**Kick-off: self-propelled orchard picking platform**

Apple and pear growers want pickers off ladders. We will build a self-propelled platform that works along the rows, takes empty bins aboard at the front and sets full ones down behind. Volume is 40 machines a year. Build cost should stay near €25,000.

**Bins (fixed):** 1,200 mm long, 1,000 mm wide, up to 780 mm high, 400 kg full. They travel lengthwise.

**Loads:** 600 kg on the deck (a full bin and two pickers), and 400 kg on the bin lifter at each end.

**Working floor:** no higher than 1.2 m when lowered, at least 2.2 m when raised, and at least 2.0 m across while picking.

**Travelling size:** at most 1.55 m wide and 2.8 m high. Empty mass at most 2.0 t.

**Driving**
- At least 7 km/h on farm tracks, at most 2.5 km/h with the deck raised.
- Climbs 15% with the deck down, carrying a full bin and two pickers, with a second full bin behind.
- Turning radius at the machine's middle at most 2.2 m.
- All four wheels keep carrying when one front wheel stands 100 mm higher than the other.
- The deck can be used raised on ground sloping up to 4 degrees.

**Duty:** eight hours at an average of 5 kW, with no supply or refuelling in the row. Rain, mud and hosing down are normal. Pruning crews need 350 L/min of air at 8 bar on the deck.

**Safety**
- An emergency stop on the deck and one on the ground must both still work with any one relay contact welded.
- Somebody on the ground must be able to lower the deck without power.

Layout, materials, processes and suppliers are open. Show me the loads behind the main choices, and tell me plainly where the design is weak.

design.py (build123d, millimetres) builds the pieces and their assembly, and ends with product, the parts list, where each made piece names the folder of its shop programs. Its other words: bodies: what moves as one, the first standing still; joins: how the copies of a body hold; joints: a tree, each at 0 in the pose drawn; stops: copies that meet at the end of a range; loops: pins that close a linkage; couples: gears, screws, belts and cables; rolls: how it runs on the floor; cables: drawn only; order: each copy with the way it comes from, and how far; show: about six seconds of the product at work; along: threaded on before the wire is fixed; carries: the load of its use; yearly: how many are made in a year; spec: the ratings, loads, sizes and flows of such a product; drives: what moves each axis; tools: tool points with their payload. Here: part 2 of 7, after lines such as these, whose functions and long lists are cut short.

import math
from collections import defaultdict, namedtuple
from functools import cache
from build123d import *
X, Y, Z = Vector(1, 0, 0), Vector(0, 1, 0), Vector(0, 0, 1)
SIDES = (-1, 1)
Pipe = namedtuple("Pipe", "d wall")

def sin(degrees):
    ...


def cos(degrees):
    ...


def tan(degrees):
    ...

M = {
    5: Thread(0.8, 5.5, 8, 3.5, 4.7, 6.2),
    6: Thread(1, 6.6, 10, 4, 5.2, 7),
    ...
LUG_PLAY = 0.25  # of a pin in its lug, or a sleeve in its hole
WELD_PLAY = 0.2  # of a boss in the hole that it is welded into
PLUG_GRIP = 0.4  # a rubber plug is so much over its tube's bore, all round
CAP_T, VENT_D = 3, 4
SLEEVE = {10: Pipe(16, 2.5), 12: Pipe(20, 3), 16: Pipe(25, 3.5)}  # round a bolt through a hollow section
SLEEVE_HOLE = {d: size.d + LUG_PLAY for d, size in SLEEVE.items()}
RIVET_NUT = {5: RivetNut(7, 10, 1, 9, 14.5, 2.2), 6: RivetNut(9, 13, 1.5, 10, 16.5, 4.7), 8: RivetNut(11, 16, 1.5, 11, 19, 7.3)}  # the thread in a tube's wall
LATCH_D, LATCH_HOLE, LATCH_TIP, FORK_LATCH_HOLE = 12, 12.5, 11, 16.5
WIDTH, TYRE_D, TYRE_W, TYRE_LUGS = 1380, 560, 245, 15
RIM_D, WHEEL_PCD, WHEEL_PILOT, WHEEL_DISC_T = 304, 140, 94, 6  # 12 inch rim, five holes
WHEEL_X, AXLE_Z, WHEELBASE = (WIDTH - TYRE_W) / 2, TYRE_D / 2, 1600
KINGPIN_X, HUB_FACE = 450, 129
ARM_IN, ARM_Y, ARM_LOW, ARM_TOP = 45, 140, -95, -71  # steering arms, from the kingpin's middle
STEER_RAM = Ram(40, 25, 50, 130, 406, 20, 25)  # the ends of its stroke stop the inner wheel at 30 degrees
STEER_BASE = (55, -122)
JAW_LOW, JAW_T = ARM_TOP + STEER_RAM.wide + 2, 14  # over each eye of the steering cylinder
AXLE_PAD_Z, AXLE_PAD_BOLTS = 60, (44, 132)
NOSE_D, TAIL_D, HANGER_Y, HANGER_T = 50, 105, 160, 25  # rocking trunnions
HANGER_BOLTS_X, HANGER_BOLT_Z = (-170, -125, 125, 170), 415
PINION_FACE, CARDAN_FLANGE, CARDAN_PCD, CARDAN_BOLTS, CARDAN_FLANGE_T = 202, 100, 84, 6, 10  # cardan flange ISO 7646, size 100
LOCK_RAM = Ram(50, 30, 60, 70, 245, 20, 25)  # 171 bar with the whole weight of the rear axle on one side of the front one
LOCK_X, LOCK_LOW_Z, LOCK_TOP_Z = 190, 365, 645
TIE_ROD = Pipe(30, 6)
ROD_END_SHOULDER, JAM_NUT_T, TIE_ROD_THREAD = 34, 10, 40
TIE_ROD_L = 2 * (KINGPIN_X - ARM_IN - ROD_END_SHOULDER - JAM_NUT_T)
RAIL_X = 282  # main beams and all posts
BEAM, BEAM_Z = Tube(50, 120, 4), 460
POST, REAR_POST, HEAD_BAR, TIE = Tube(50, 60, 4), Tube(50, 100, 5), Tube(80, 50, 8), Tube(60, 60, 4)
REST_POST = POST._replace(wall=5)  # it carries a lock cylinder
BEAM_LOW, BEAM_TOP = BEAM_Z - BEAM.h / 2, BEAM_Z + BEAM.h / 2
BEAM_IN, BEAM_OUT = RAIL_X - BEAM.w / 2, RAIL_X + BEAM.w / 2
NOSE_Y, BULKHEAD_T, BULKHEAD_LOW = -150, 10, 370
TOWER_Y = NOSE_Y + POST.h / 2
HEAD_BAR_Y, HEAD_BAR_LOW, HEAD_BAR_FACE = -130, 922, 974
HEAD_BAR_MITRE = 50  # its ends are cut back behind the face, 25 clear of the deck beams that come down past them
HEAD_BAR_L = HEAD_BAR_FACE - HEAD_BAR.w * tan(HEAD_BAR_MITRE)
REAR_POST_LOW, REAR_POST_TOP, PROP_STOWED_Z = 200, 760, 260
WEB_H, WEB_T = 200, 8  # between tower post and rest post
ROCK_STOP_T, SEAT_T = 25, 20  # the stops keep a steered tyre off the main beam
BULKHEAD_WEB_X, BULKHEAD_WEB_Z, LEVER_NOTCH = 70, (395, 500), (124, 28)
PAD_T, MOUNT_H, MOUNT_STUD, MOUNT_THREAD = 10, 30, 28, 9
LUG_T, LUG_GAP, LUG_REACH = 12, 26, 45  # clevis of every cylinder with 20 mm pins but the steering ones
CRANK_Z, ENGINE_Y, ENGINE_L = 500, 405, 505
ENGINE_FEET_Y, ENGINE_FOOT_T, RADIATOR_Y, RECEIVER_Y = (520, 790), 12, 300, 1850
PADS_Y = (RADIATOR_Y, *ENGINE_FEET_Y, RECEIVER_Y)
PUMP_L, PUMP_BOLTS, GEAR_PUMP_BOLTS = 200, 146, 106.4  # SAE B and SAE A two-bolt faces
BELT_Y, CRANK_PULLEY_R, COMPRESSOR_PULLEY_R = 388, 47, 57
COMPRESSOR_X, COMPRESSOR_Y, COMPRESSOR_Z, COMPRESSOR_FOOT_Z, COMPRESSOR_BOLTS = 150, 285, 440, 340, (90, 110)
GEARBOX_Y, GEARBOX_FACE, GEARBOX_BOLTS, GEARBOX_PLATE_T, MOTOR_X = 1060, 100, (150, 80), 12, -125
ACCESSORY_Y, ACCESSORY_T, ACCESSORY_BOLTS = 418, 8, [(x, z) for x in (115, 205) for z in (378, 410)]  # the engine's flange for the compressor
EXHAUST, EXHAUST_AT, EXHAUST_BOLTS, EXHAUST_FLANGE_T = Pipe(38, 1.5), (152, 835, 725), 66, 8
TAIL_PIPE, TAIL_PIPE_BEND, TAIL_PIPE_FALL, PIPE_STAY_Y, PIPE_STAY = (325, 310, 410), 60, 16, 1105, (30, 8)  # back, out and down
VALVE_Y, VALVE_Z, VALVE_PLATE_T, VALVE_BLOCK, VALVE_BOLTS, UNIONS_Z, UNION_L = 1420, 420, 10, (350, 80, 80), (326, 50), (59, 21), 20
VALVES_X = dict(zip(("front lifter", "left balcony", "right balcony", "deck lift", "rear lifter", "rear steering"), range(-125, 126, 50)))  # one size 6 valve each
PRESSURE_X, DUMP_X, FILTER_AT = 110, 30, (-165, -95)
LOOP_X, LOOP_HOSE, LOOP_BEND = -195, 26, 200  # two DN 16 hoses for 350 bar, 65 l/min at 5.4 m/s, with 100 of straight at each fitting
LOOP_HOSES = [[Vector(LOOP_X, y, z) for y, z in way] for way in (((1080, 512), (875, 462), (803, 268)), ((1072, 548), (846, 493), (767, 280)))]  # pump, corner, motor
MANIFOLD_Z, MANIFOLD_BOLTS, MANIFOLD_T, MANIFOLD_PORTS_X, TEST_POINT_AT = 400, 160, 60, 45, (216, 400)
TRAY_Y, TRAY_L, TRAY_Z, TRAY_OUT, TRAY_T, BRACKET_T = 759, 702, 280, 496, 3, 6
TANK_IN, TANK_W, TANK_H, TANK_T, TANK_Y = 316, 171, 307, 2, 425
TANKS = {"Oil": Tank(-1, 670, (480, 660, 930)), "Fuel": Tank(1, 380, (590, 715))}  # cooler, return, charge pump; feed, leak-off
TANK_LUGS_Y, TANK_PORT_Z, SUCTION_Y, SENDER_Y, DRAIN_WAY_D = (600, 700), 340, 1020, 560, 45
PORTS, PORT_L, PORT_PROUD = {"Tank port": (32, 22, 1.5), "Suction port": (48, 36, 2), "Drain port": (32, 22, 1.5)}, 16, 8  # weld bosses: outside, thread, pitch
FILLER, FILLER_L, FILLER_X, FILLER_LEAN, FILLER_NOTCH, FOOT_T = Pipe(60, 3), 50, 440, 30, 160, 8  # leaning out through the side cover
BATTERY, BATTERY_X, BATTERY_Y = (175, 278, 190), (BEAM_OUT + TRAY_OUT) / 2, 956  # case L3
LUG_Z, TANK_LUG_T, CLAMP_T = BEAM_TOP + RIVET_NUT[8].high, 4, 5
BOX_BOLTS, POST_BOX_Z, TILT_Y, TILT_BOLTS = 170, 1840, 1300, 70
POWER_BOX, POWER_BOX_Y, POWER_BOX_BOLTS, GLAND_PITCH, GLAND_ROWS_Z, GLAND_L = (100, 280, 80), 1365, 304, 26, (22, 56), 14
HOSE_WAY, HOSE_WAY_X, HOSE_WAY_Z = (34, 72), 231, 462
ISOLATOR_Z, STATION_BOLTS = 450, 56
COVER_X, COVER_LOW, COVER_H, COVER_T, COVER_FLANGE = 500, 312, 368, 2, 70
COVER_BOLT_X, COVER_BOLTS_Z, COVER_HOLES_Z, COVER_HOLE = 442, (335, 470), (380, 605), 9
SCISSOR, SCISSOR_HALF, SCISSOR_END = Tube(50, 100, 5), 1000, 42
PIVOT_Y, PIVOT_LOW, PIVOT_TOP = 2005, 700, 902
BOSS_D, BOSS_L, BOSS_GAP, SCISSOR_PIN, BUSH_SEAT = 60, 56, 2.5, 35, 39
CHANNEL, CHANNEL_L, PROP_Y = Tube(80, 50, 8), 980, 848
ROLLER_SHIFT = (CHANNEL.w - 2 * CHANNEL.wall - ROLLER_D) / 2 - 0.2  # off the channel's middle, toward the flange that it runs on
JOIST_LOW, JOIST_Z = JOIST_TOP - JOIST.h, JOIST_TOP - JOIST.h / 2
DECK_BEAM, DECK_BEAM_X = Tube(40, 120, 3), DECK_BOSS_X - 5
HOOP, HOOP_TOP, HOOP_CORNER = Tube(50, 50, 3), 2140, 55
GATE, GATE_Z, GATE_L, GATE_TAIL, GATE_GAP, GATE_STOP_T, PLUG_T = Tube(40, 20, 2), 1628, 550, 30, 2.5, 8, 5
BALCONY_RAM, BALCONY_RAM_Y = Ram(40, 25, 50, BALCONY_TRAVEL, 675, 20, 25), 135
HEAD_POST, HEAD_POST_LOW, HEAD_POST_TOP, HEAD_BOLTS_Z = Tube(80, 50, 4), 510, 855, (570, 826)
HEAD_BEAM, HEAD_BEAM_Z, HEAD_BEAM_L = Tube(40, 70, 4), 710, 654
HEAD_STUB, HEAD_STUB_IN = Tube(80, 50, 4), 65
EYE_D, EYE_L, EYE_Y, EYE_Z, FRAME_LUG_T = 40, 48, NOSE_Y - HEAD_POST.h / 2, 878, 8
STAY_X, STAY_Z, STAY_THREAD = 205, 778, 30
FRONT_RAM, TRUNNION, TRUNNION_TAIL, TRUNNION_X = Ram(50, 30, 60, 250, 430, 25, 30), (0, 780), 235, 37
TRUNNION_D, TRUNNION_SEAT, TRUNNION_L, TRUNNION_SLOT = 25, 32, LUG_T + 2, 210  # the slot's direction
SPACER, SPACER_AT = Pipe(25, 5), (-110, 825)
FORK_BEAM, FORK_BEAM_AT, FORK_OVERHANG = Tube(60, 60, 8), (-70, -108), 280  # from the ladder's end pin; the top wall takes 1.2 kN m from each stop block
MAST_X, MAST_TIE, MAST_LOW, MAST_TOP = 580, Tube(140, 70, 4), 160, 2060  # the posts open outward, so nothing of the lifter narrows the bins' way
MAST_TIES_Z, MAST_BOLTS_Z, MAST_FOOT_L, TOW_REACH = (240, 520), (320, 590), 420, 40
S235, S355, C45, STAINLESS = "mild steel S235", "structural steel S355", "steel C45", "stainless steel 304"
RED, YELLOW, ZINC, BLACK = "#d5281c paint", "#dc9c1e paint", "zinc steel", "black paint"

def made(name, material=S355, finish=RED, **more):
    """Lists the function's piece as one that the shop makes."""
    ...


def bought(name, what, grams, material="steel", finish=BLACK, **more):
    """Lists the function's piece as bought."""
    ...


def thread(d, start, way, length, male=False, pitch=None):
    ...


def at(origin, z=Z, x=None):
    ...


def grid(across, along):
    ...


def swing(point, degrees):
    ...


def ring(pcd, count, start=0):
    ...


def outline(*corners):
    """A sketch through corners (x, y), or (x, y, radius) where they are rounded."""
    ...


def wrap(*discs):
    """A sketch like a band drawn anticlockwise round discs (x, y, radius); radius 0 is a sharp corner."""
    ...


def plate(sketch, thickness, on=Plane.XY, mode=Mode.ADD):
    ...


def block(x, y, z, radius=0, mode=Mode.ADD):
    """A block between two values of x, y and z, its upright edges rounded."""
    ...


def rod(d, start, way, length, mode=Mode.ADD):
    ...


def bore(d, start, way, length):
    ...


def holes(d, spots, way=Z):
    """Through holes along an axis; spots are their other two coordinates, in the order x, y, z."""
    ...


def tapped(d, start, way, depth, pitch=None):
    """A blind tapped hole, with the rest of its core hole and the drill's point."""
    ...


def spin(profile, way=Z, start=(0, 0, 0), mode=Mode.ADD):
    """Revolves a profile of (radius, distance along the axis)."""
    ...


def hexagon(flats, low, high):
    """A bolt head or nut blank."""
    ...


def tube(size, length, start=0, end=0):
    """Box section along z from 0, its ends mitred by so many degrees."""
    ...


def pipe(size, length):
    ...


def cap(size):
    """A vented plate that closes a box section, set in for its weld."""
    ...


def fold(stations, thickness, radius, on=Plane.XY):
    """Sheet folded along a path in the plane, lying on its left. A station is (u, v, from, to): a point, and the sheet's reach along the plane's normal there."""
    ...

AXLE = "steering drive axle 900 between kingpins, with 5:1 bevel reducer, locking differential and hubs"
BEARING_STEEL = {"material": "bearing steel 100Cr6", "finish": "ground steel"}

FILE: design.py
@bought("Axle housing", AXLE, 44000, "ductile iron", RED)
def make_axle_housing():
    with BuildPart() as housing:
        spin([(0, -385), (45, -385), (45, -170), (100, -55, 30), (100, 55, 30), (45, 170), (45, 385), (0, 385)], X)
        spin([(0, -HANGER_Y - HANGER_T), (NOSE_D / 2 - 0.05, -HANGER_Y - HANGER_T), (NOSE_D / 2 - 0.05, 0.5 - HANGER_Y), (30, 0.5 - HANGER_Y), (30, 0), (TAIL_D / 2 + 9, 0),
              (TAIL_D / 2 + 9, HANGER_Y - 0.5), (TAIL_D / 2 - 0.05, HANGER_Y - 0.5), (TAIL_D / 2 - 0.05, HANGER_Y + HANGER_T), (0, HANGER_Y + HANGER_T)], Y)  # rocking trunnions
        for low, thickness in ((ARM_LOW, ARM_TOP - ARM_LOW), (JAW_LOW, JAW_T)):  # clevis of the steering cylinder
            plate(wrap((*STEER_BASE, 22), (STEER_BASE[0] + 20, 0, 0), (STEER_BASE[0] - 40, 0, 0)), thickness, Plane.XY.offset(low))
        holes(STEER_RAM.pin + 0.1, [STEER_BASE])
        for s in SIDES:
            block((s * RAIL_X - 40, s * RAIL_X + 40), (-85, 85), (AXLE_PAD_Z - 15, AXLE_PAD_Z), 12)  # mounting pad
            block((s * RAIL_X - 30, s * RAIL_X + 30), (-40, 40), (0, AXLE_PAD_Z))
            holes(M[12].clear, [(s * RAIL_X + x, y) for x, y in grid(*AXLE_PAD_BOLTS)])
            block(sorted((s * 378, s * 400)), (-36, 36), (-70, 70))  # kingpin yoke
            for low in (-70, 46):
                block(sorted((s * 378, s * KINGPIN_X)), (-36, 36), (low, low + 24))
                rod(72, (s * KINGPIN_X, 0, low), Z, 24)
                rod(28, (s * KINGPIN_X, 0, math.copysign(70, low)), Z * math.copysign(1, low), 25)
            for y in (LUG_T + LUG_GAP / 2, -LUG_GAP / 2):  # clevis of the lock cylinder
                plate(wrap((s * LOCK_X, LOCK_LOW_Z - AXLE_Z, 22), (s * LOCK_X - 30, 20, 0), (s * LOCK_X + 30, 20, 0)), LUG_T, Plane.XZ.offset(-y))
            holes(LOCK_RAM.pin + 0.1, [(s * LOCK_X, LOCK_LOW_Z - AXLE_Z)], Y)
        spin([(0, -401), (16.1, -401), (16.1, -120), (88, -45), (88, 45), (16.1, 120), (16.1, 401), (0, 401)], X, mode=Mode.SUBTRACT)
        bore(40.2, (0, 0, 0), Y, HANGER_Y + HANGER_T)
    return housing.part


@bought("Axle differential", AXLE, 12000, finish="ground steel")
def make_axle_differential():
    with BuildPart() as differential:
        spin([(0, -KINGPIN_X), (16, -KINGPIN_X), (16, -70), (48, -45), (48, 21), (84, 21), (84, 42), (48, 42), (16, 70), (16, KINGPIN_X), (0, KINGPIN_X)], X)  # half shafts, cage, crown wheel
        with Locations(*[at((s * KINGPIN_X, 0, 0), X) for s in SIDES]):
            Sphere(28)  # constant-velocity joints
    return differential.part


CARDAN_HOLES = ring(CARDAN_PCD, CARDAN_BOLTS, 30)


def flange_threads(y, way):
    return [thread(8, (x, y, z), way, 12) for x, z in CARDAN_HOLES]


@bought("Axle pinion", AXLE, 2250, finish="ground steel", threads=flange_threads(PINION_FACE, -Y))
def make_axle_pinion():
    with BuildPart() as pinion:
        spin([(0, 54), (14, 54), (20, 84), (20, PINION_FACE - 16), (CARDAN_FLANGE / 2, PINION_FACE - 16), (CARDAN_FLANGE / 2, PINION_FACE), (0, PINION_FACE)], Y)
        for x, z in CARDAN_HOLES:
            bore(8, (x, PINION_FACE, z), -Y, 16)
    return pinion.part


@bought("Axle knuckle", AXLE, 8600, "ductile iron", RED)
def make_axle_knuckle():
    with BuildPart() as knuckle:
        for low in (ARM_LOW, -ARM_TOP):
            plate(wrap((0, 0, 34), (64, -55, 0), (64, 55, 0)), ARM_TOP - ARM_LOW, Plane.XY.offset(low))
        for s in SIDES:  # steering arms, each with a jaw over its eye
            eye, root = (-ARM_IN, s * ARM_Y, 22), (-0.6 * ARM_IN, 0.6 * s * ARM_Y, 14)
            plate(wrap((0, 0, 30), eye), ARM_TOP - ARM_LOW, Plane.XY.offset(ARM_LOW))
            plate(wrap(root, eye), JAW_T, Plane.XY.offset(JAW_LOW))
            rod(2 * root[2], (*root[:2], ARM_TOP), Z, JAW_LOW - ARM_TOP)
        block((48, 64), (-55, 55), (ARM_LOW, -ARM_LOW))
        rod(112, (48, 0, 0), X, 64)
        bore(80, (40, 0, 0), X, 80)
        holes(28.1, [(0, 0)])
        holes(20.1, [(-ARM_IN, s * ARM_Y) for s in SIDES])
    return knuckle.part


@bought("Axle hub", AXLE, 4300, finish="ground steel", threads=[thread(14, (HUB_FACE, y, z), -X, 14) for y, z in ring(WHEEL_PCD, 5)])
def make_axle_hub():
    with BuildPart() as hub:
        with Locations(at((0, 0, 0), X)):
            Sphere(38)
            Sphere(28.5, mode=Mode.SUBTRACT)
        split(bisect_by=Plane.YZ, keep=Keep.TOP)
        spin([(0, 33), (20, 33), (20, HUB_FACE - 14), (85, HUB_FACE - 14), (85, HUB_FACE), (WHEEL_PILOT / 2 - 0.1, HUB_FACE), (WHEEL_PILOT / 2 - 0.1, HUB_FACE + 10), (WHEEL_PILOT / 2 - 3, HUB_FACE + 13), (0, HUB_FACE + 13)], X)
        holes(14, ring(WHEEL_PCD, 5), X)
    return hub.part


@bought("Hub bearing cup", AXLE, 139, **BEARING_STEEL)
def make_hub_bearing_cup():
    with BuildPart() as cup:  # taper roller bearing 30208
        spin([(33, 0), (40, 0), (40, 16), (37, 16)])
    return cup.part


@bought("Hub bearing cone", AXLE, 281, **BEARING_STEEL)
def make_hub_bearing_cone():
    with BuildPart() as cone:
        spin([(20, 2), (33.45, 2), (36.95, 16), (30, 19.75), (20, 19.75)])
    return cone.part


@bought("Hub seal", AXLE, 60, "rubber NBR on steel", "black rubber")
def make_hub_seal():
    with BuildPart() as seal:  # cassette seal 40 x 80 x 8
        spin([(20.05, 0), (40, 0), (40, 8), (23, 8), (20.05, 5)])
    return seal.part


@bought("Rod end", "steering joint head, ball eye 20 on a right-hand M20 x 1.5 shank, sealed", 340, finish=ZINC, threads=[thread(20, (31, 0, 0), X, 47, True, 1.5)])
def make_rod_end():
    with BuildPart() as end:
        spin([(10, -12.5), (13, -12.5), (16, -9), (25, -9), (25, 9), (16, 9), (13, 12.5), (10, 12.5)])
        spin([(0, 15), (8, 15), (8, 26), (10, 31), (10, 78), (0, 78)], X)
    return end.part


@made("Tie rod")
def make_tie_rod():
    with BuildPart() as tie:
        pipe(TIE_ROD, TIE_ROD_L)
        tapped(20, (0, 0, 0), Z, TIE_ROD_THREAD, 1.5)
        tapped(20, (0, 0, TIE_ROD_L), -Z, TIE_ROD_THREAD, 1.5)
    return tie.part


WHEEL = f"wheel with lugged tyre 22 x 9.50-12 ({TYRE_D} x {TYRE_W}), 10 ply, 1,250 kg at 10 km/h, on a five-hole steel rim"


@bought("Tyre", WHEEL, 13000, "rubber NR", "#26282c rubber")
def make_tyre():
    crown, half, bead = TYRE_D / 2, TYRE_W / 2, RIM_D / 2

    def both(*side):
        return [*((r, -x, *rest) for r, x, *rest in side[::-1]), *side]

    with BuildPart() as lugs:
        for k in range(2 * TYRE_LUGS):  # chevron bars, left and right in turn
            s, turn = SIDES[k % 2], Rot(k * 180 / TYRE_LUGS, 0, 0)
            bar = outline(*[(s * x, y) for x, y in ((-14, -58), (-2, -76), (70, -6), (half + 5, 30), (half + 5, 68), (58, 16))])
            plate(bar, 75, Plane(turn * Pos(0, 0, crown - 70)))
        spin(both((crown, 50, 120), (crown - 18, half - 4, 36), (crown - 66, half - 2)), X, mode=Mode.INTERSECT)
    with BuildPart() as tyre:
        spin(both((crown - 20, 50), (crown - 36, half - 10, 28), (crown - 76, half + 2, 50), (bead + 17, 103), (bead, 103)), X)
        add(lugs.part)
        spin(both((crown - 35, 48), (crown - 49, half - 24, 14), (crown - 76, half - 14), (bead + 14, 88), (0, 88)), X, mode=Mode.SUBTRACT)
    return tyre.part


@bought("Rim", WHEEL, 6500, finish=RED)
def make_rim():
    bead, face = RIM_D / 2, KINGPIN_X + HUB_FACE - WHEEL_X
    with BuildPart() as rim:
        spin([(bead + 15, -103), (bead, -103), (bead, -70), (138, -50), (138, 50), (bead, 70), (bead, 103), (bead + 15, 103), (bead + 15, 107), (bead - 4, 107), (bead - 4, 72), (134, 52),
              (134, face + WHEEL_DISC_T), (WHEEL_PILOT / 2, face + WHEEL_DISC_T), (WHEEL_PILOT / 2, face), (134, face), (134, -52), (bead - 4, -72), (bead - 4, -107), (bead + 15, -107)], X)
        holes(M[14].clear, ring(WHEEL_PCD, 5), X)
    return rim.part


# ---------------------------------------------------------------- chassis

BEAM_L = PIVOT_Y - REAR_POST.h / 2 - NOSE_Y
POWER_BOX_FEET_Y = [POWER_BOX_Y + s * POWER_BOX_BOLTS / 2 for s in SIDES]


@made("Main beam")
def make_main_beam():
    with BuildPart() as beam:
        tube(BEAM, BEAM_L)
        for y in (*TANK_LUGS_Y, BATTERY_Y, *PADS_Y, PIPE_STAY_Y, *POWER_BOX_FEET_Y):  # in the top wall, for rivet nuts and the ends of studs
            bore(RIVET_NUT[8].hole, (0, BEAM.h / 2, y - NOSE_Y), -Y, BEAM.wall)
        for s in SIDES:
            bore(RIVET_NUT[5].hole, (0, BEAM.h / 2, TILT_Y + s * TILT_BOLTS / 2 - NOSE_Y), -Y, BEAM.wall)
    return beam.part


@made("Rear post")
def make_rear_post():
    with BuildPart() as post:
        tube(REAR_POST, REAR_POST_TOP - REAR_POST_LOW)
        holes(BOSS_D + WELD_PLAY, [(0, PIVOT_LOW - REAR_POST_LOW)], X)
        holes(SLEEVE_HOLE[16], [(0, z - REAR_POST_LOW) for z in MAST_BOLTS_Z], Y)
        holes(RIVET_NUT[6].hole, [(0, ISOLATOR_Z + s * STATION_BOLTS / 2 - REAR_POST_LOW) for s in SIDES], X)
        holes(LATCH_HOLE, [(0, PROP_STOWED_Z - REAR_POST_LOW)], X)
    return post.part


@made("Tower post")
def make_tower_post():
    with BuildPart() as post:
        tube(POST, HEAD_BAR_LOW - BEAM_TOP)
        holes(SLEEVE_HOLE[16], [(0, z - BEAM_TOP) for z in HEAD_BOLTS_Z], Y)
    return post.part


REST_TOP = JOIST_LOW - MOUNT_H - PAD_T
LIMIT_BOLTS_Z = (REST_TOP - 45, REST_TOP - 15)


@made("Rest post")
def make_rest_post():
    with BuildPart() as post:
        tube(REST_POST, REST_TOP - BEAM_TOP)
        for z in LIMIT_BOLTS_Z:
            bore(RIVET_NUT[5].hole, (-REST_POST.w / 2, 0, z - BEAM_TOP), X, REST_POST.wall)
    return post.part


@made("Post web")
def make_post_web():
    with BuildPart() as web:  # the rest post shares the front lifter's moment through it
        block((TOWER_Y + POST.h / 2, -POST.h / 2), (-WEB_H / 2, WEB_H / 2), (0, WEB_T))
    return web.part


RAIL_POST_TOP = PIVOT_LOW + ROLLER_SHIFT + CHANNEL.w / 2 - CAP_T


@made("Rail post")
def make_rail_post():
    with BuildPart() as post:
        tube(POST, RAIL_POST_TOP - BEAM_TOP)
    return post.part


@made("Head bar")
def make_head_bar():
    with BuildPart() as bar:
        tube(HEAD_BAR, HEAD_BAR_L, HEAD_BAR_MITRE, -HEAD_BAR_MITRE)
    return bar.part


@made("Rear tie")
def make_rear_tie():
    with BuildPart() as tie:
        tube(TIE, 2 * BEAM_IN)
        bore(VENT_D, (0, -TIE.h / 2, BEAM_IN), Y, TIE.wall)
    return tie.part


CAPS = {"Post cap": POST, "Arm cap": SCISSOR, "Bar cap": HEAD_BAR._replace(w=round(HEAD_BAR.w / cos(HEAD_BAR_MITRE))), "Head post cap": HEAD_POST, "Beam cap": DECK_BEAM,
        "Head cap": HEAD_BEAM, "Tie cap": FORK_BEAM, "Hoop cap": HOOP, "Mast cap": MAST_TIE}


@cache
def make_cap(name):
    with BuildPart() as lid:
        cap(CAPS[name])
    return lid.part


for cap_name in CAPS:
    made(cap_name, S235)

SLEEVES = {"Tower sleeve": (16, POST.h), "Rear post sleeve": (16, REAR_POST.h), "Head post sleeve": (16, HEAD_POST.h), "Head beam sleeve": (12, HEAD_BEAM.w),
           "Head stub sleeve": (12, HEAD_STUB.w), "Pivot sleeve": (10, HOOP.h), "Gate sleeve": (10, GATE.h), "Stop sleeve": (12, CHANNEL.w - 2 * CHANNEL.wall)}  # bolt, length; each is dressed to its section as rolled


@cache
def make_sleeve(name):
    """Takes a bolt's pull, so that the section's walls keep their shape."""
    bolt, length = SLEEVES[name]
    with BuildPart() as sleeve:
        pipe(SLEEVE[bolt], length)
    return sleeve.part


for sleeve_name in SLEEVES:
    made(sleeve_name, S235)


def hose_ways():
    for s in SIDES:
        block((s * HOSE_WAY_X - HOSE_WAY[0] / 2, s * HOSE_WAY_X + HOSE_WAY[0] / 2), (HOSE_WAY_Z - HOSE_WAY[1] / 2, HOSE_WAY_Z + HOSE_WAY[1] / 2), (0, BULKHEAD_T), 8, Mode.SUBTRACT)


@bought("Hose guard", "snap-in rubber edge guard for an opening 34 x 72 in 10 mm plate", 12, "rubber EPDM", "black rubber")
def make_hose_guard():
    w, h = HOSE_WAY[0] / 2, HOSE_WAY[1] / 2
    with BuildPart() as guard:  # barb, neck, flange and opening
        for grow, z, mode in ((0.8, (-3, 0), Mode.ADD), (0, (0, BULKHEAD_T), Mode.ADD), (4, (BULKHEAD_T, BULKHEAD_T + 3), Mode.ADD), (-1.5, (-3, BULKHEAD_T + 3), Mode.SUBTRACT)):
            block((-w - grow, w + grow), (-h - grow, h + grow), z, 8 + grow, mode)
    return guard.part


@made("Front bulkhead")
def make_front_bulkhead():
    top = HEAD_POST_LOW - 2
    with BuildPart() as wall:
        plate(outline((-200, BULKHEAD_LOW), (200, BULKHEAD_LOW), (BEAM_IN, BEAM_LOW), (BEAM_OUT, BEAM_LOW), (BEAM_OUT, top), (-BEAM_OUT, top), (-BEAM_OUT, BEAM_LOW), (-BEAM_IN, BEAM_LOW)), BULKHEAD_T)
        block((-LEVER_NOTCH[0] / 2, LEVER_NOTCH[0] / 2), (top - LEVER_NOTCH[1], top + 20), (0, BULKHEAD_T), 10, Mode.SUBTRACT)
        holes(M[16].clear, [(x, HANGER_BOLT_Z) for x in HANGER_BOLTS_X])
        holes(10, [(s * TEST_POINT_AT[0], TEST_POINT_AT[1]) for s in SIDES])
        hose_ways()
    return wall.part


@made("Inner bulkhead")
def make_inner_bulkhead():
    with BuildPart() as wall:
        plate(outline((-200, BULKHEAD_LOW), (200, BULKHEAD_LOW), (BEAM_IN, BEAM_LOW + 6), (BEAM_IN, BEAM_TOP - 6), (-BEAM_IN, BEAM_TOP - 6), (-BEAM_IN, BEAM_LOW + 6)), BULKHEAD_T)
        holes(M[16].clear, [(x, HANGER_BOLT_Z) for x in HANGER_BOLTS_X])
        hose_ways()
    return wall.part


@made("Bulkhead web")
def make_bulkhead_web():
    with BuildPart() as web:  # the bulkheads take the axle's push and pull through it, each in its own plane
        block((NOSE_Y, -NOSE_Y), BULKHEAD_WEB_Z, (0, BULKHEAD_T))
    return web.part


def hanger(trunnion):
    """Plate round a bushed trunnion, from the rocking axis."""
    z = HANGER_BOLT_Z - AXLE_Z
    plate(wrap((0, 0, trunnion / 2 + 22), (HANGER_BOLTS_X[-1], z, 30), (HANGER_BOLTS_X[0], z, 30)), HANGER_T)
    holes(trunnion + 5, [(0, 0)])
    holes(M[16].clear, [(x, z) for x in HANGER_BOLTS_X])


@made("Nose hanger")
def make_nose_hanger():
    with BuildPart() as nose:
        hanger(NOSE_D)
        holes(8, [(s * MANIFOLD_BOLTS / 2, MANIFOLD_Z - AXLE_Z) for s in SIDES])
    return nose.part


@made("Tail hanger")
def make_tail_hanger():
    with BuildPart() as tail:
        hanger(TAIL_D)
    return tail.part


@made("Rock stop")
def make_rock_stop():
    with BuildPart() as stop:
        block((-BEAM.w / 2, BEAM.w / 2), (-ROCK_STOP_T / 2, ROCK_STOP_T / 2), (0, 70))
    return stop.part


@made("Axle riser")
def make_axle_riser():
    with BuildPart() as riser:
        tube(REAR_POST, BEAM_LOW - AXLE_Z - AXLE_PAD_Z - SEAT_T)
    return riser.part


@made("Axle seat")
def make_axle_seat():
    with BuildPart() as seat:
        block((-42, 42), (-86, 86), (0, SEAT_T), 10)
        holes(12, grid(*AXLE_PAD_BOLTS))
    return seat.part


@made("Gearbox plate")
def make_gearbox_plate():
    with BuildPart() as bridge:
        block((-BEAM_IN, BEAM_IN), (-60, 60), (0, GEARBOX_PLATE_T))
        holes(M[12].clear, grid(*GEARBOX_BOLTS))
    return bridge.part


@made("Valve plate")
def make_valve_plate():
    with BuildPart() as bridge:
        block((-BEAM_IN, BEAM_IN), (-VALVE_BLOCK[1] / 2 - 5, VALVE_BLOCK[1] / 2 + 5), (0, VALVE_PLATE_T))
        holes(8, grid(*VALVE_BOLTS))
    return bridge.part


@made("Mount pad")
def make_mount_pad():
    with BuildPart() as pad:
        block((-23, 23), (-28, 28), (0, PAD_T), 5)
        holes(10, [(0, 0)])
    return pad.part


@made("Lock lug")
def make_lock_lug():
    with BuildPart() as lug:
        plate(wrap((0, 0, 24), (BEAM_IN - LOCK_X, -45, 0), (BEAM_IN - LOCK_X, 45, 0)), LUG_T)
        holes(LOCK_RAM.pin + LUG_PLAY, [(0, 0)])
    return lug.part


@made("Cylinder lug")
def make_cylinder_lug():
    with BuildPart() as lug:
        plate(wrap((0, 0, 22), (LUG_REACH, -25, 0), (LUG_REACH, 25, 0)), LUG_T)
        holes(BALCONY_RAM.pin + LUG_PLAY, [(0, 0)])
    return lug.part


@made("Frame lug")
def make_frame_lug():
    with BuildPart() as lug:
        plate(outline((-24, -19, 8), (75, -19), (75, HEAD_BAR_LOW - EYE_Z), (-24, HEAD_BAR_LOW - EYE_Z)), FRAME_LUG_T)
        holes(M[16].clear, [(0, 0)])
    return lug.part


@made("Stay boss")
def make_stay_boss():
    with BuildPart() as boss:
        rod(EYE_D, (0, 0, 0), Z, BEAM_IN - STAY_X)
        tapped(16, (0, 0, 0), Z, STAY_THREAD)
    return boss.part


@made("Trunnion lug")
def make_trunnion_lug():
    y, z = TRUNNION
    back, low, half = HEAD_BAR_Y + HEAD_BAR.w / 2 - y, HEAD_BAR_LOW - z, TRUNNION_D / 2 + LUG_PLAY
    with BuildPart() as lug:  # the trunnion goes in through the slot, and its bush then locks it in the hole
        plate(wrap((0, 0, 36), (back + 30, low + 38, 0), (back, low + 38, 0), (back, low, 0), (back - 68, low, 0), (SPACER_AT[0] - y, SPACER_AT[1] - z, 26)), LUG_T)
        plate(outline(*[swing(corner, TRUNNION_SLOT) for corner in ((0, -half), (70, -half), (70, half), (0, half))]), LUG_T, mode=Mode.SUBTRACT)
        holes(TRUNNION_SEAT + LUG_PLAY, [(0, 0)])
        holes(M[12].clear, [(SPACER_AT[0] - y, SPACER_AT[1] - z)])
    return lug.part


@made("Lug spacer")
def make_lug_spacer():
    with BuildPart() as spacer:
        pipe(SPACER, 2 * TRUNNION_X)
    return spacer.part


@made("Tray bracket", S235)
def make_tray_bracket():
    with BuildPart() as bracket:
        plate(outline((BEAM_OUT, TRAY_Z - 5), (COVER_BOLT_X + 15, TRAY_Z - 5, 6), (COVER_BOLT_X + 15, COVER_BOLTS_Z[1] + 20, 6), (BEAM_OUT, COVER_BOLTS_Z[1] + 20)), BRACKET_T)
        holes(M[6].clear, [(COVER_BOLT_X, z) for z in COVER_BOLTS_Z])
        holes(COVER_HOLE, [(COVER_BOLT_X, COVER_HOLES_Z[0])])
    return bracket.part


@made("Tray", S235)
def make_tray():
    reach = (-TRAY_L / 2, TRAY_L / 2)
    with BuildPart() as tray:
        fold([(BEAM_OUT, 30, *reach), (BEAM_OUT, 0, *reach), (TRAY_OUT, 0, *reach), (TRAY_OUT, 30, *reach)], TRAY_T, 4, Plane.XZ)
        holes(DRAIN_WAY_D, [(TANK_IN + TANK_W / 2, 0)])
    return tray.part


@made("Compressor bracket", S235)
def make_compressor_bracket():
    reach, back, top = (COMPRESSOR_X - 75, COMPRESSOR_X + 75), ACCESSORY_Y - COMPRESSOR_Y, ACCESSORY_BOLTS[1][1] + 18 - COMPRESSOR_FOOT_Z
    with BuildPart() as bracket:  # on the engine, so that the belt doesn't span its rubber mounts; slotted, to tighten the belt
        fold([(-75, -ACCESSORY_T, *reach), (back, -ACCESSORY_T, *reach), (back, top, *reach)], ACCESSORY_T, 10, Plane.YZ)
        with BuildSketch() as slots:
            with Locations(*[(COMPRESSOR_X + x, y) for x, y in grid(*COMPRESSOR_BOLTS)]):
                SlotCenterToCenter(20, M[10].clear)
        extrude(slots.sketch, -ACCESSORY_T, mode=Mode.SUBTRACT)
        holes(M[10].clear, [(x, z - COMPRESSOR_FOOT_Z) for x, z in ACCESSORY_BOLTS], Y)
    return bracket.part

@made("Side cover", S235, YELLOW)
def make_side_cover():
    half, flange = TRAY_L / 2, (0, COVER_H - 8)
    with BuildPart() as cover:
        fold([(-COVER_FLANGE, -half, *flange), (0, -half, *flange), (0, half, *flange), (-COVER_FLANGE, half, *flange)], COVER_T, 2)
        fold([(0, 0, 4 - half, half - 4), (0, COVER_H, 4 - half, half - 4), (-55, COVER_H + 40, 12 - half, half - 12)], COVER_T, 2, Plane.XZ)
        block((-COVER_FLANGE, 1), (-FILLER_NOTCH / 2, FILLER_NOTCH / 2), (TRAY_Z + TANK_H - COVER_LOW, COVER_H + 50), mode=Mode.SUBTRACT)  # for the filler
        holes(8.7, [(COVER_BOLT_X - COVER_X, z - COVER_LOW) for z in COVER_BOLTS_Z], Y)  # for clinch nuts
        holes(COVER_HOLE, [(COVER_BOLT_X - COVER_X, z - COVER_LOW) for z in COVER_HOLES_Z], Y)
    return cover.part


# ---------------------------------------------------------------- power pack, all

ENGINE = "three-cylinder diesel engine 1.0 l, 19.5 kW at 3600 rpm, with starter, glow plugs, 12 V 45 A alternator, stop solenoid, electric throttle, air filter, silencer in a heat shield, oil and coolant switches"
ENGINE_FOOT_Z = BEAM_TOP + PAD_T + MOUNT_H - CRANK_Z
OUTLET = Vector(EXHAUST_AT) - (0, ENGINE_Y, CRANK_Z)
ENGINE_THREADS = [*((12, (s * PUMP_BOLTS / 2, ENGINE_L, 0), -Y) for s in SIDES), *((8, OUTLET + X * s * EXHAUST_BOLTS / 2, -Y) for s in SIDES),
                  *((10, (x, ACCESSORY_Y - ENGINE_Y, z - CRANK_Z), Y) for x, z in ACCESSORY_BOLTS)]


def exhaust_flange():
    return wrap((-EXHAUST_BOLTS / 2, 0, 12), (0, -5, 22), (EXHAUST_BOLTS / 2, 0, 12), (0, 5, 22))


@bought("Engine", ENGINE, 78000, "cast iron and aluminium", threads=[thread(d, start, way, 18) for d, start, way in ENGINE_THREADS])
def make_engine():
    """From the front of the block on the crankshaft's axis."""
    with BuildPart() as engine:
        block((-100, 100), (35, 430), (-150, -65), 25)  # sump
        block((-120, 120), (0, 450), (-70, 205), 15)  # block
        block((-95, 95), (15, 420), (205, 290), 10)  # head
        plate(outline((-70, 290), (70, 290), (60, 345, 15), (-60, 345, 15)), -370, Plane.XZ.offset(-30))  # rocker cover
        rod(36, (0, 90, 345), Z, 14)  # oil cap
        spin([(0, 440), (165, 440), (165, ENGINE_L - 25), (110, ENGINE_L), (0, ENGINE_L)], Y)  # flywheel housing
        rod(110, (-150, 150, 285), Y, 260)  # air filter
        rod(50, (-90, 280, 260), -X, 50)
        rod(100, (152, 120, 255), Y, 290)  # silencer
        plate(exhaust_flange(), -24, Plane(OUTLET, x_dir=X, z_dir=Y))
        bore(EXHAUST.d - 2 * EXHAUST.wall, OUTLET, -Y, 18)
        block((90, 225), (ACCESSORY_Y - ENGINE_Y, ACCESSORY_Y - ENGINE_Y + 24), (-140, -50))  # accessory flange
        for y in (160, 260, 360):  # exhaust branches
            rod(34, (90, y, 250), X, 40)
        rod(110, (-150, 5, 150), Y, 120)  # alternator
        rod(80, (140, 270, 110), Y, 175)  # starter
        rod(76, (-120, 250, 10), -X, 70)  # oil filter
        for y in ENGINE_FEET_Y:
            block((-RAIL_X - 22, RAIL_X + 22), (y - ENGINE_Y - 25, y - ENGINE_Y + 25), (ENGINE_FOOT_Z, ENGINE_FOOT_Z + ENGINE_FOOT_T), 8)
            holes(M[10].clear, [(s * RAIL_X, y - ENGINE_Y) for s in SIDES])
        spin([(0, 0), (20.1, 0), (20.1, 448), (145, 448), (145, ENGINE_L - 25), (50.8, ENGINE_L - 20), (50.8, ENGINE_L), (0, ENGINE_L)], Y, mode=Mode.SUBTRACT)  # SAE B pilot, 101.6
        for d, start, way in ENGINE_THREADS:
            bore(d, start, way, 18)
    return engine.part


@made("Tail pipe", STAINLESS, "stainless steel")
def make_tail_pipe():
    back, out, down = TAIL_PIPE
    side = Vector(out * cos(TAIL_PIPE_FALL), back, -out * sin(TAIL_PIPE_FALL))
    with BuildPart() as exhaust:  # out over the main beam, and down ahead of the rear wheel
        with BuildLine() as path:
            FilletPolyline((0, 0, 0), Y * back, side, side - Z * down, radius=TAIL_PIPE_BEND)
        with BuildSketch(Plane.XZ):
            Circle(EXHAUST.d / 2)
            Circle(EXHAUST.d / 2 - EXHAUST.wall, mode=Mode.SUBTRACT)
        sweep(path=path.line)
    return exhaust.part


@made("Exhaust flange", STAINLESS, "stainless steel")
def make_exhaust_flange():
    with BuildPart() as flange:
        plate(exhaust_flange(), EXHAUST_FLANGE_T)
        holes(EXHAUST.d + WELD_PLAY, [(0, 0)])
        holes(M[8].clear, [(s * EXHAUST_BOLTS / 2, 0) for s in SIDES])
    return flange.part


@made("Pipe stay", STAINLESS, "stainless steel")
def make_pipe_stay():
    (w, t), face = PIPE_STAY, EXHAUST_AT[1] + TAIL_PIPE[0] - EXHAUST.d / 2 - PIPE_STAY_Y
    top = round(EXHAUST_AT[2] - (RAIL_X - EXHAUST_AT[0]) * tan(TAIL_PIPE_FALL) + 14) - BEAM_TOP - PAD_T - MOUNT_H
    with BuildPart() as stay:
        fold([(-18, 0, -w / 2, w / 2), (face, 0, -w / 2, w / 2), (face, top, -w / 2, w / 2)], t, 2 * t, Plane.YZ)
        holes(M[10].clear, [(0, 0)])
    return stay.part


def pulley(radius, y):
    """Profile of a one-groove pulley whose belt lies on that radius."""
    return [(radius + 9, y - 11), (radius + 9, y - 7), (radius, y - 6.5), (radius, y + 6.5), (radius + 9, y + 7), (radius + 9, y + 11)]


@bought("Crankshaft", ENGINE, 17000, finish="ground steel")
def make_crankshaft():
    y = BELT_Y - ENGINE_Y
    with BuildPart() as crank:  # with pulley, flywheel and the pump's coupling
        spin([(0, y - 11), *pulley(CRANK_PULLEY_R, y), (20, y + 11), (20, 449), (140, 449), (140, 474), (40, 474), (40, 490), (0, 490)], Y)
        plate(outline(*ring(22.2, 6)), 30, Plane.XZ.offset(-490), Mode.SUBTRACT)
    return crank.part


PUMP = "variable axial piston pump 18 cm3, 12 V proportional control with its own PWM amplifier and ramps, with neutral switch on the swash plate, charge pump, filter, 300 bar reliefs, long port elbows, SAE B flange and SAE A through drive"


def union(spot, way, flats=22, length=UNION_L):
    plate(outline(*ring(flats / cos(30), 6)), length, Plane(spot, z_dir=way))


@bought("Travel pump", PUMP, 12000, "cast iron", threads=[thread(10, (0, PUMP_L, s * GEAR_PUMP_BOLTS / 2), -Y, 18) for s in SIDES])
def make_travel_pump():
    with BuildPart() as pump:
        plate(wrap((-PUMP_BOLTS / 2, 0, 16), (0, -20, 42), (PUMP_BOLTS / 2, 0, 16), (0, 20, 42)), -14, Plane.XZ)
        rod(101.5, (0, 0, 0), -Y, 9)
        block((-56, 56), (14, PUMP_L), (-66, 66), 12)
        block((-45, 45), (60, 150), (66, 110), 6)  # servo and solenoids
        rod(36, (-80, 105, 90), X, 160)
        rod(76, (56, 130, 0), X, 80)  # spin-on filter
        for mouth, corner, _ in LOOP_HOSES:  # port elbows
            way = (corner - mouth).normalized()
            elbow = mouth - way * UNION_L - (0, ENGINE_Y + ENGINE_L, CRANK_Z)
            rod(32, elbow - X * 18, X, -LOOP_X - 32)
            union(elbow, way, 24)
        holes(M[12].clear, [(s * PUMP_BOLTS / 2, 0) for s in SIDES], Y)
        bore(22.4, (0, -9, 0), Y, 190)
        bore(80, (0, 40, 0), Y, 100)
        bore(82.55, (0, PUMP_L, 0), -Y, 7)
        for s in SIDES:
            bore(10, (0, PUMP_L, s * GEAR_PUMP_BOLTS / 2), -Y, 18)
    return pump.part


@bought("Pump shaft", PUMP, 3500, finish="ground steel")
def make_pump_shaft():
    with BuildPart() as shaft:
        rod(22.2, (0, -14, 0), Y, 194)
        rod(78, (0, 40.1, 0), Y, 99.8)  # swash plate and cylinder block
        plate(outline(*ring(22.1, 6)), 28, Plane.XZ.offset(14))  # 13-tooth spline
    return shaft.part


@bought("Gear pump", "tandem gear pump 8 + 4 cm3, 180 bar, SAE A flange, common 32 mm inlet", 5200, "aluminium", "aluminium")
def make_gear_pump():
    with BuildPart() as pump:
        plate(wrap((0, -GEAR_PUMP_BOLTS / 2, 13), (10, 0, 38), (0, GEAR_PUMP_BOLTS / 2, 13), (-10, 0, 38)), -12, Plane.XZ)
        rod(82.45, (0, 0, 0), -Y, 6)
        for y in (12, 85):
            block((-44, 44), (y, y + 65), (-38, 38), 8)
        block((-44, 44), (55, 107), (-30, 30))  # inlet section
        holes(M[10].clear, [(0, s * GEAR_PUMP_BOLTS / 2) for s in SIDES], Y)
    return pump.part


@bought("Radiator", "radiator and oil cooler 420 x 300 with 12 V 120 W fan, guard and feet", 9500, "aluminium")
def make_radiator():
    """From the middle between its feet."""
    with BuildPart() as radiator:
        block((-210, 210), (-28, 28), (45, 345), 6)
        for z in range(85, 320, 26):  # core
            block((-185, 185), (-28, -24), (z, z + 12), mode=Mode.SUBTRACT)
        rod(44, (-130, 0, 345), Z, 14)
        spin([(0, 28), (140, 28), (135, 62), (45, 66), (45, 90), (0, 90)], Y, (0, 0, 195))  # fan in its guard
        for s in SIDES:
            block(sorted((s * 205, s * 254)), (-25, 25), (45, 60))
            block(sorted((s * 248, s * 254)), (-25, 25), (0, 60))
            block(sorted((s * 248, s * (RAIL_X + 22))), (-25, 25), (0, FOOT_T))
        holes(M[10].clear, [(s * RAIL_X, 0) for s in SIDES])
    return radiator.part


COMPRESSOR = "two-cylinder air compressor 400 l/min, 10 bar, with 12 V 48 W electromagnetic clutch pulley"
COMPRESSOR_FOOT = COMPRESSOR_FOOT_Z - COMPRESSOR_Z


@bought("Compressor", COMPRESSOR, 9500, "cast iron and aluminium", "aluminium", threads=[thread(10, (x, y, COMPRESSOR_FOOT), Z, 16) for x, y in grid(*COMPRESSOR_BOLTS)])
def make_compressor():
    with BuildPart() as compressor:
        block((-60, 60), (-70, 70), (COMPRESSOR_FOOT, 35), 12)
        for z in range(35, 100, 13):  # finned cylinders
            block((-52, 52), (-65, 65), (z + 7, z + 13), 20)
        block((-40, 40), (-55, 55), (35, 112), 20)
        rod(60, (0, 70, 0), Y, 21)
        bore(25.2, (0, 0, 0), Y, 100)
        for x, y in grid(*COMPRESSOR_BOLTS):
            bore(10, (x, y, COMPRESSOR_FOOT), Z, 16)
    return compressor.part


@bought("Compressor clutch", COMPRESSOR, 2400, finish=ZINC)
def make_compressor_clutch():
    y = BELT_Y - COMPRESSOR_Y
    with BuildPart() as clutch:
        spin([(0, 1), (12.5, 1), (12.5, y - 11), *pulley(COMPRESSOR_PULLEY_R, y), (0, y + 11)], Y)
    return clutch.part


@bought("Belt", "V-belt A 13 x 8, inside length 650", 75, "rubber", "black rubber", flexible=True)
def make_belt():
    with BuildPart() as belt:
        for grow, mode in ((8, Mode.ADD), (0, Mode.SUBTRACT)):
            plate(wrap((0, 0, CRANK_PULLEY_R + grow), (COMPRESSOR_X, COMPRESSOR_Z - CRANK_Z, COMPRESSOR_PULLEY_R + grow)), 12.6, Plane.XZ.offset(-6.3), mode)
    return belt.part


@bought("Air receiver", "air receiver 12 l, 11 bar, with safety valve, pressure switch and feet", 7500)
def make_air_receiver():
    with BuildPart() as receiver:
        spin([(0, -230), (100, -215, 45), (100, 215, 45), (0, 230)], X, (0, 0, -95))
        block((-RAIL_X - 22, RAIL_X + 22), (-25, 25), (0, FOOT_T), 6)
        spin([(0, -226), (97, -212, 42), (97, 212, 42), (0, 226)], X, (0, 0, -95), Mode.SUBTRACT)
        holes(M[10].clear, [(s * RAIL_X, 0) for s in SIDES])
    return receiver.part


GEARBOX = "hydraulic travel motor 18 cm3 on a two-range gearbox, 9:1 and 36:1, with spring-applied brake, a slow-range switch, and 12 V 18 W valves for brake, differential locks and range (two coils, detented)"
GEARBOX_TOP = BEAM_LOW + 6 - AXLE_Z


@bought("Gearbox", GEARBOX, 17000, "cast iron", threads=[thread(12, (x, y, GEARBOX_TOP), -Z, 20) for x, y in grid(*GEARBOX_BOLTS)])
def make_gearbox():
    with BuildPart() as case:
        plate(wrap((0, 0, 110), (MOTOR_X, 0, 60)), 140, Plane.XZ.offset(-70))
        block((-92, 92), (-57, 57), (40, GEARBOX_TOP), 10)
        rod(110, (MOTOR_X, 70, 0), Y, 60)  # brake
        plate(wrap((0, 0, 102), (MOTOR_X, 0, 34)), 60, Plane.XZ.offset(-30), Mode.SUBTRACT)
        holes(35.2, [(0, 0)], Y)
        bore(25.2, (MOTOR_X, -70, 0), Y, 190)
        for x, y in grid(*GEARBOX_BOLTS):
            bore(12, (x, y, GEARBOX_TOP), -Z, 20)
    return case.part


@bought("Travel motor", GEARBOX, 8500, "cast iron")
def make_travel_motor():
    with BuildPart() as motor:
        spin([(12.6, -70), (58, -70), (58, -84), (50, -84), (50, -220, 8), (0, -220), (0, -190), (38, -190), (38, -100), (12.6, -100)], Y)
        block((LOOP_X - MOTOR_X - 18, -20), (-318, -215), (-48, -18), 6)  # port block
        for _, corner, mouth in LOOP_HOSES:
            union(mouth - (MOTOR_X, GEARBOX_Y, AXLE_Z), (mouth - corner).normalized(), 24, 28)
    return motor.part


@bought("Motor shaft", GEARBOX, 3200, finish="ground steel")
def make_motor_shaft():
    with BuildPart() as shaft:  # cylinder block, pinion and brake hub
        spin([(0, -188), (37, -188), (37, -101), (12.5, -101), (12.5, -25), (25, -25), (25, 25), (12.5, 25), (12.5, 119), (0, 119)], Y)
    return shaft.part


@bought("Output shaft", GEARBOX, 7900, finish="ground steel", threads=[*flange_threads(-GEARBOX_FACE, Y), *flange_threads(GEARBOX_FACE, -Y)])
def make_output_shaft():
    side = [(0, GEARBOX_FACE), (CARDAN_FLANGE / 2, GEARBOX_FACE), (CARDAN_FLANGE / 2, GEARBOX_FACE - 12), (24, GEARBOX_FACE - 12), (24, 70.5), (17.5, 70.5), (17.5, 15), (99.5, 15)]
    with BuildPart() as shaft:
        spin([*side, *((r, -y) for r, y in side[::-1])], Y)
        for s in SIDES:
            for x, z in CARDAN_HOLES:
                bore(8, (x, s * GEARBOX_FACE, z), -s * Y, 12)
    return shaft.part


def cardan(length):
    with BuildPart() as shaft:
        end = [(0, 0), (CARDAN_FLANGE / 2, 0), (CARDAN_FLANGE / 2, CARDAN_FLANGE_T), (26, CARDAN_FLANGE_T), (30, 30), (30, 62), (25, 76)]
        spin([*end, *((r, length - y) for r, y in end[::-1])], Y)
        for y in (46, length - 46):  # the crosses' bearing cups
            for way in (X, Z):
                rod(24, Y * y - way * 32, way, 64)
        holes(M[8].clear, CARDAN_HOLES, Y)
    return shaft.part


CARDANS = {"Front": (PINION_FACE, GEARBOX_Y - GEARBOX_FACE), "Rear": (GEARBOX_Y + GEARBOX_FACE, WHEELBASE - PINION_FACE)}  # a locked axle spins its wheels at 1,000 N m of the shaft


@bought("Front cardan shaft", "cardan shaft 758 mm, flanges 100 mm, 1,600 N m", 8600)
def make_front_cardan_shaft():
    return cardan(CARDANS["Front"][1] - CARDANS["Front"][0])


@bought("Rear cardan shaft", "short cardan shaft 238 mm, flanges 100 mm, 1,600 N m", 4800)
def make_rear_cardan_shaft():
    return cardan(CARDANS["Rear"][1] - CARDANS["Rear"][0])


VALVE_BANK = ("valve bank, size 6 solenoid valves 12 V 30 W with suppressor diodes (four 4/3; for deck and rear lifter two 3/2 with both unions on one port, open to the tank when off), "
              "normally open dump valve 12 V 18 W, relief valve 180 bar, flow regulators, port reliefs 110, 70 and 30 bar, spin-on return filter")


@bought("Valve bank", VALVE_BANK, 21000, finish=ZINC)
def make_valve_bank():
    """From the middle of its underside."""
    w, l, h = VALVE_BLOCK
    with BuildPart() as bank:
        block((-w / 2, w / 2), (-l / 2, l / 2), (0, h), 3)
        for function, x in VALVES_X.items():
            block((x - 23, x + 23), (-35, 35), (h, h + 48))
            rod(44, (x, -105, h + 24), Y, 135 if function in ("deck lift", "rear lifter") else 210)  # solenoids
            for z in UNIONS_Z:
                union((x, l / 2, z), Y)
        union((PRESSURE_X, -l / 2, h / 2), -Y, 27)
        union((DUMP_X, -l / 2, h / 2), -Y, 27, 12)  # dump valve
        rod(36, (DUMP_X, -l / 2 - 12, h / 2), -Y, 55)
        union((*FILTER_AT, 70), Z, 19)  # return from the steering unit
        block((FILTER_AT[0] - 40, FILTER_AT[0] + 40), (FILTER_AT[1] - 40, 1 - l / 2), (20, 70), 6)  # filter head
        rod(93, (*FILTER_AT, 20), -Z, 130)
        union((FILTER_AT[0] - 20, FILTER_AT[1] - 40, 45), -Y, 32)
        holes(M[8].clear, grid(*VALVE_BOLTS))
    return bank.part


@bought("Lock manifold", "axle lock manifold with two make-up check valves, two relief valves 210 bar and test points", 4200, finish=ZINC)
def make_lock_manifold():
    with BuildPart() as manifold:
        block((-92, 92), (-MANIFOLD_T, 0), (-24, 24), 3)
        for s in SIDES:
            rod(21, (s * MANIFOLD_PORTS_X, -MANIFOLD_T / 2, -70), Z, 50)  # reliefs
            union((s * MANIFOLD_PORTS_X, -MANIFOLD_T / 2, -60), Z, 24, 14)
            for x, z in ((28, -9), (55, 9)):  # check valves and test points
                union((s * x, -MANIFOLD_T, z), -Y, 19, 14)
        holes(M[8].clear, [(s * MANIFOLD_BOLTS / 2, 0) for s in SIDES], Y)
    return manifold.part


@bought("Bleed point", "bleed and test coupling with cap, 400 bar, on a bulkhead stem M10 for a micro-bore hose", 45, finish=ZINC, threads=[thread(10, (0, 0, 0), -Z, BULKHEAD_T, True)])
def make_bleed_point():
    with BuildPart() as point:
        hexagon(17, 0, 6)
        spin([(0, -BULKHEAD_T - 8), (3.5, -BULKHEAD_T - 8), (3.5, -BULKHEAD_T), (5, -BULKHEAD_T), (5, 0), (6, 0), (6, 10), (8, 10), (8, 24, 2), (0, 24)])
    return point.part


def along_tank(name, y):
    """From the end of that tank where its drawing starts."""
    side, length, _ = TANKS[name]
    return y - TANK_Y if side > 0 else TANK_Y + length - y


def tank_ports(name):
    """Each boss' piece, the middle of its outer face, and the way that it looks."""
    z = TANK_PORT_Z - TRAY_Z - TRAY_T
    ports = [("Tank port", Vector(-PORT_PROUD, along_tank(name, y), z), -X) for y in TANKS[name].ports]
    ports.append(("Suction port", Vector(-PORT_PROUD, along_tank(name, SUCTION_Y), z), -X) if name == "Oil" else ("Tank port", Vector(TANK_W / 2, along_tank(name, SENDER_Y), TANK_H + PORT_PROUD), Z))
    return [*ports, ("Drain port", Vector(TANK_W / 2, along_tank(name, TRAY_Y), 0), -Z)]


def tank_back(name):
    """The inner side and the top, from the lower inner corner where the tank's drawing starts."""
    length = TANKS[name].length
    with BuildPart() as wall:
        fold([(TANK_W - TANK_T, TANK_H, -length, 0), (0, TANK_H, -length, 0), (0, TANK_T, -length, 0)], TANK_T, 2, Plane.XZ)
        holes(FILLER.d - 2 * FILLER.wall, [(FILLER_X - TANK_IN, along_tank(name, TRAY_Y))])
        for piece, face, way in tank_ports(name)[:-1]:
            bore(PORTS[piece][0] + WELD_PLAY, face, -way, PORT_L)
    return wall.part


def tank_front(name):
    length, (piece, face, way) = TANKS[name].length, tank_ports(name)[-1]
    with BuildPart() as wall:
        fold([(0, 0, -length, 0), (TANK_W, 0, -length, 0), (TANK_W, TANK_H, -length, 0)], TANK_T, 2, Plane.XZ)
        bore(PORTS[piece][0] + WELD_PLAY, face, -way, PORT_L)
    return wall.part


@made("Oil tank back", S235, BLACK)
def make_oil_tank_back():
    return tank_back("Oil")


@made("Oil tank front", S235, BLACK)
def make_oil_tank_front():
    return tank_front("Oil")


@made("Fuel tank back", S235, BLACK)
def make_fuel_tank_back():
    return tank_back("Fuel")


@made("Fuel tank front", S235, BLACK)
def make_fuel_tank_front():
    return tank_front("Fuel")


@made("Tank end", S235, BLACK)
def make_tank_end():
    with BuildPart() as end:
        block((TANK_T, TANK_W - TANK_T), (TANK_T, TANK_H - TANK_T), (0, TANK_T), 2)
    return end.part


@made("Tank lug", S235, BLACK)
def make_tank_lug():
    with BuildPart() as lug:
        plate(outline((-16, -20, 8), (TANK_IN - RAIL_X, -20), (TANK_IN - RAIL_X, 20), (-16, 20, 8)), TANK_LUG_T)
        holes(M[8].clear, [(0, 0)])
    return lug.part


@cache
def make_port(name):
    outside, d, _ = PORTS[name]
    with BuildPart() as port:  # for a stud end to ISO 9974, sealed on the face
        pipe(Pipe(outside, (outside - d) / 2), PORT_L)
        if name == "Drain port":  # the last of the liquid runs in over the weld
            holes(6, [(0, 8)], X)
    return port.part


for port_name, (_, port_d, port_pitch) in PORTS.items():
    made(port_name, S235, BLACK, threads=[thread(port_d, (0, 0, 0), Z, PORT_L, pitch=port_pitch)])

STUD_L, SUCTION_HOSE_X = 12, 38


def fitting(name, what, grams, port="Tank port", material="steel", finish=ZINC):
    return bought(name, what, grams, material, finish, threads=[thread(PORTS[port][1], (0, 0, 0), -Z, STUD_L, True, PORTS[port][2])])


def stud_end(port="Tank port", flats=27):
    """Hexagon and thread; the boss' face is z = 0."""
    hexagon(flats, 0, 8)
    rod(PORTS[port][1], (0, 0, 0), -Z, STUD_L)


@fitting("Tank union", "straight stud union M22 x 1.5 with captive NBR seal, for a hose's swivel nut", 75)
def make_tank_union():
    with BuildPart() as stud:
        stud_end()
        rod(24, (0, 0, 8), Z, 12)
        holes(15, [(0, 0)])
    return stud.part


@fitting("Drain plug", "magnetic drain plug M22 x 1.5 with captive NBR seal", 70)
def make_drain_plug():
    with BuildPart() as plug:
        stud_end()
    return plug.part


@fitting("Fuel cock", "fuel cock M22 x 1.5 with strainer, captive NBR seal and 8 mm hose tail", 130, material="brass", finish="nickel")
def make_fuel_cock():
    with BuildPart() as cock:
        stud_end()
        spin([(0, 8), (11, 8), (11, 32), (4.5, 32), (4.5, 44), (0, 44)])
        block((-3, 3), (10, 15), (14, 42))  # lever
        holes(6, [(0, 0)])
    return cock.part


@fitting("Fuel sender", "tube fuel level sender 280 mm, 10-180 ohm, M22 x 1.5 with captive NBR seal", 160, material="stainless steel 304", finish="stainless steel")
def make_fuel_sender():
    with BuildPart() as sender:
        stud_end()
        rod(22, (0, 0, 8), Z, 10)
        rod(18, (0, 0, 0), -Z, 280)
    return sender.part


@fitting("Suction elbow", "adjustable elbow M36 x 2 with captive NBR seal, suction strainer and 32 mm hose tail", 520, "Suction port")
def make_suction_elbow():
    with BuildPart() as elbow:
        stud_end("Suction port", 46)
        spin([(0, SUCTION_HOSE_X + 19), (19, SUCTION_HOSE_X + 19, 2), (19, 8), (15, 8), (15, -130), (0, -130)])
        rod(32, (0, 0, SUCTION_HOSE_X), X, 40)
        bore(27, (0, 0, -128), Z, 128 + SUCTION_HOSE_X + 14)
        bore(26, (0, 0, SUCTION_HOSE_X), X, 40)
    return elbow.part


@made("Filler neck", S235, BLACK)
def make_filler_neck():
    with BuildPart() as neck:
        spin([(FILLER.d / 2 - FILLER.wall, -FILLER.d), (FILLER.d / 2, -FILLER.d), (FILLER.d / 2, FILLER_L), (FILLER.d / 2 - FILLER.wall, FILLER_L)])
        split(bisect_by=Plane((0, 0, 0), z_dir=(-sin(FILLER_LEAN), 0, cos(FILLER_LEAN))), keep=Keep.TOP)
    return neck.part


def filler_cap():
    r = FILLER.d / 2 - FILLER.wall + PLUG_GRIP
    spin([(0, 14), (r + 8, 14, 4), (r + 8, 0), (r, 0), (r, -15, 1), (r - 3, -15), (r - 3, 8), (0, 8)])


@bought("Filler cap", "push-in rubber filler cap with breather, for a 54 mm neck", 70, "rubber NBR", "black rubber")
def make_filler_cap():
    with BuildPart() as lid:
        filler_cap()
    return lid.part


DIPSTICK_L = 140


@bought("Dipstick cap", "push-in rubber filler cap with breather and 140 mm dipstick, for a 54 mm neck", 80, "rubber NBR", "black rubber")
def make_dipstick_cap():
    with BuildPart() as lid:
        filler_cap()
        rod(6, (0, 0, 8), -Z, DIPSTICK_L + 8)
    return lid.part


@bought("Battery", "lead-acid starter battery 12 V 70 Ah, case L3", 17500, "PP case", "black plastic")
def make_battery():
    w, l, h = BATTERY
    with BuildPart() as battery:
        block((-w / 2, w / 2), (-l / 2, l / 2), (0, h), 6)
        for s in SIDES:
            block((-w / 2, 50 - w / 2), sorted((s * l / 2, s * (l / 2 - 55))), (h - 20, h), mode=Mode.SUBTRACT)
            rod(18, (25 - w / 2, s * (l / 2 - 28), h - 20), Z, 19)
    return battery.part


@made("Battery cleat", S235)
def make_battery_cleat():
    with BuildPart() as cleat:
        block((-50, 50), (0, 20), (0, 3))
    return cleat.part


@made("Battery clamp", finish=BLACK)
def make_battery_clamp():
    low, reach = TRAY_Z + TRAY_T + BATTERY[2] - LUG_Z, (-20, 20)
    with BuildPart() as clamp:
        fold([(-16, 0, *reach), (36, 0, *reach), (36, low, *reach), (170, low, *reach)], CLAMP_T, 8, Plane.XZ)
        holes(M[8].clear, [(0, 0)])
    return clamp.part


def gland(k):
    """The mouth of the power box' k-th gland, on its inner side, in two rows from the front."""
    return Vector(-POWER_BOX[0] / 2 - GLAND_L, (k // 2 - 4.5) * GLAND_PITCH, GLAND_ROWS_Z[k % 2])


@bought("Power box", "terminal box 280 x 100 x 80 with 12 V 50 A bus bars, 28 terminals, start relay, glow timer, fuses for starter solenoid, glow plugs and fan, and glands, IP66", 1900, "PC", "grey plastic")
def make_power_box():
    w, l, h = POWER_BOX
    with BuildPart() as box:
        block((-20, 20), (-POWER_BOX_BOLTS / 2 - 12, POWER_BOX_BOLTS / 2 + 12), (0, TANK_LUG_T), 8)
        block((-w / 2, w / 2), (-l / 2, l / 2), (0, h), 6)
        for k in range(20):
            rod(22, gland(k), X, GLAND_L)
        for s in SIDES:  # feed and return
            rod(22, (s * 32, l / 2, h / 2), Y, GLAND_L)
        holes(M[8].clear, [(0, s * POWER_BOX_BOLTS / 2) for s in SIDES])
    return box.part


@bought("Tilt switch", "tilt switch 12 V 10 A with buzzer, opens at 5 degrees in any direction, IP67", 220, "PA6", "black plastic")
def make_tilt_switch():
    with BuildPart() as switch:
        block((-20, 20), (-TILT_BOLTS / 2 - 7, TILT_BOLTS / 2 + 7), (0, 3), 6)
        block((-22, 22), (-26, 26), (0, 36), 6)
        holes(M[5].clear, [(0, s * TILT_BOLTS / 2) for s in SIDES])
    return switch.part


@bought("Junction box", "splice box 150 x 44 x 28 with crimped splices for the harness' cores and an M20 gland at each end, IP66", 240, "PC", "grey plastic")
def make_junction_box():
    with BuildPart() as box:
        block((-12, 12), (-BOX_BOLTS / 2 - 7, BOX_BOLTS / 2 + 7), (0, 3), 5)
        block((-22, 22), (-75, 75), (0, 28), 5)
        holes(M[5].clear, [(0, s * BOX_BOLTS / 2) for s in SIDES])
    return box.part


def station(top):
    with BuildPart() as box:
        block((-24, 24), (-38, 38), (0, 4), 5)
        block((-32, 32), (-20, 20), (0, 50), 5)
        spin(top)
        holes(M[6].clear, [(0, s * STATION_BOLTS / 2) for s in SIDES])
    return box.part


@bought("Ground stop", "emergency stop station, 40 mm head, twist release, 2 NC, IP67", 190, "PC", "yellow plastic")
def make_ground_stop():
    return station([(0, 50), (13, 50), (13, 66), (20, 66), (20, 82, 7), (0, 82)])
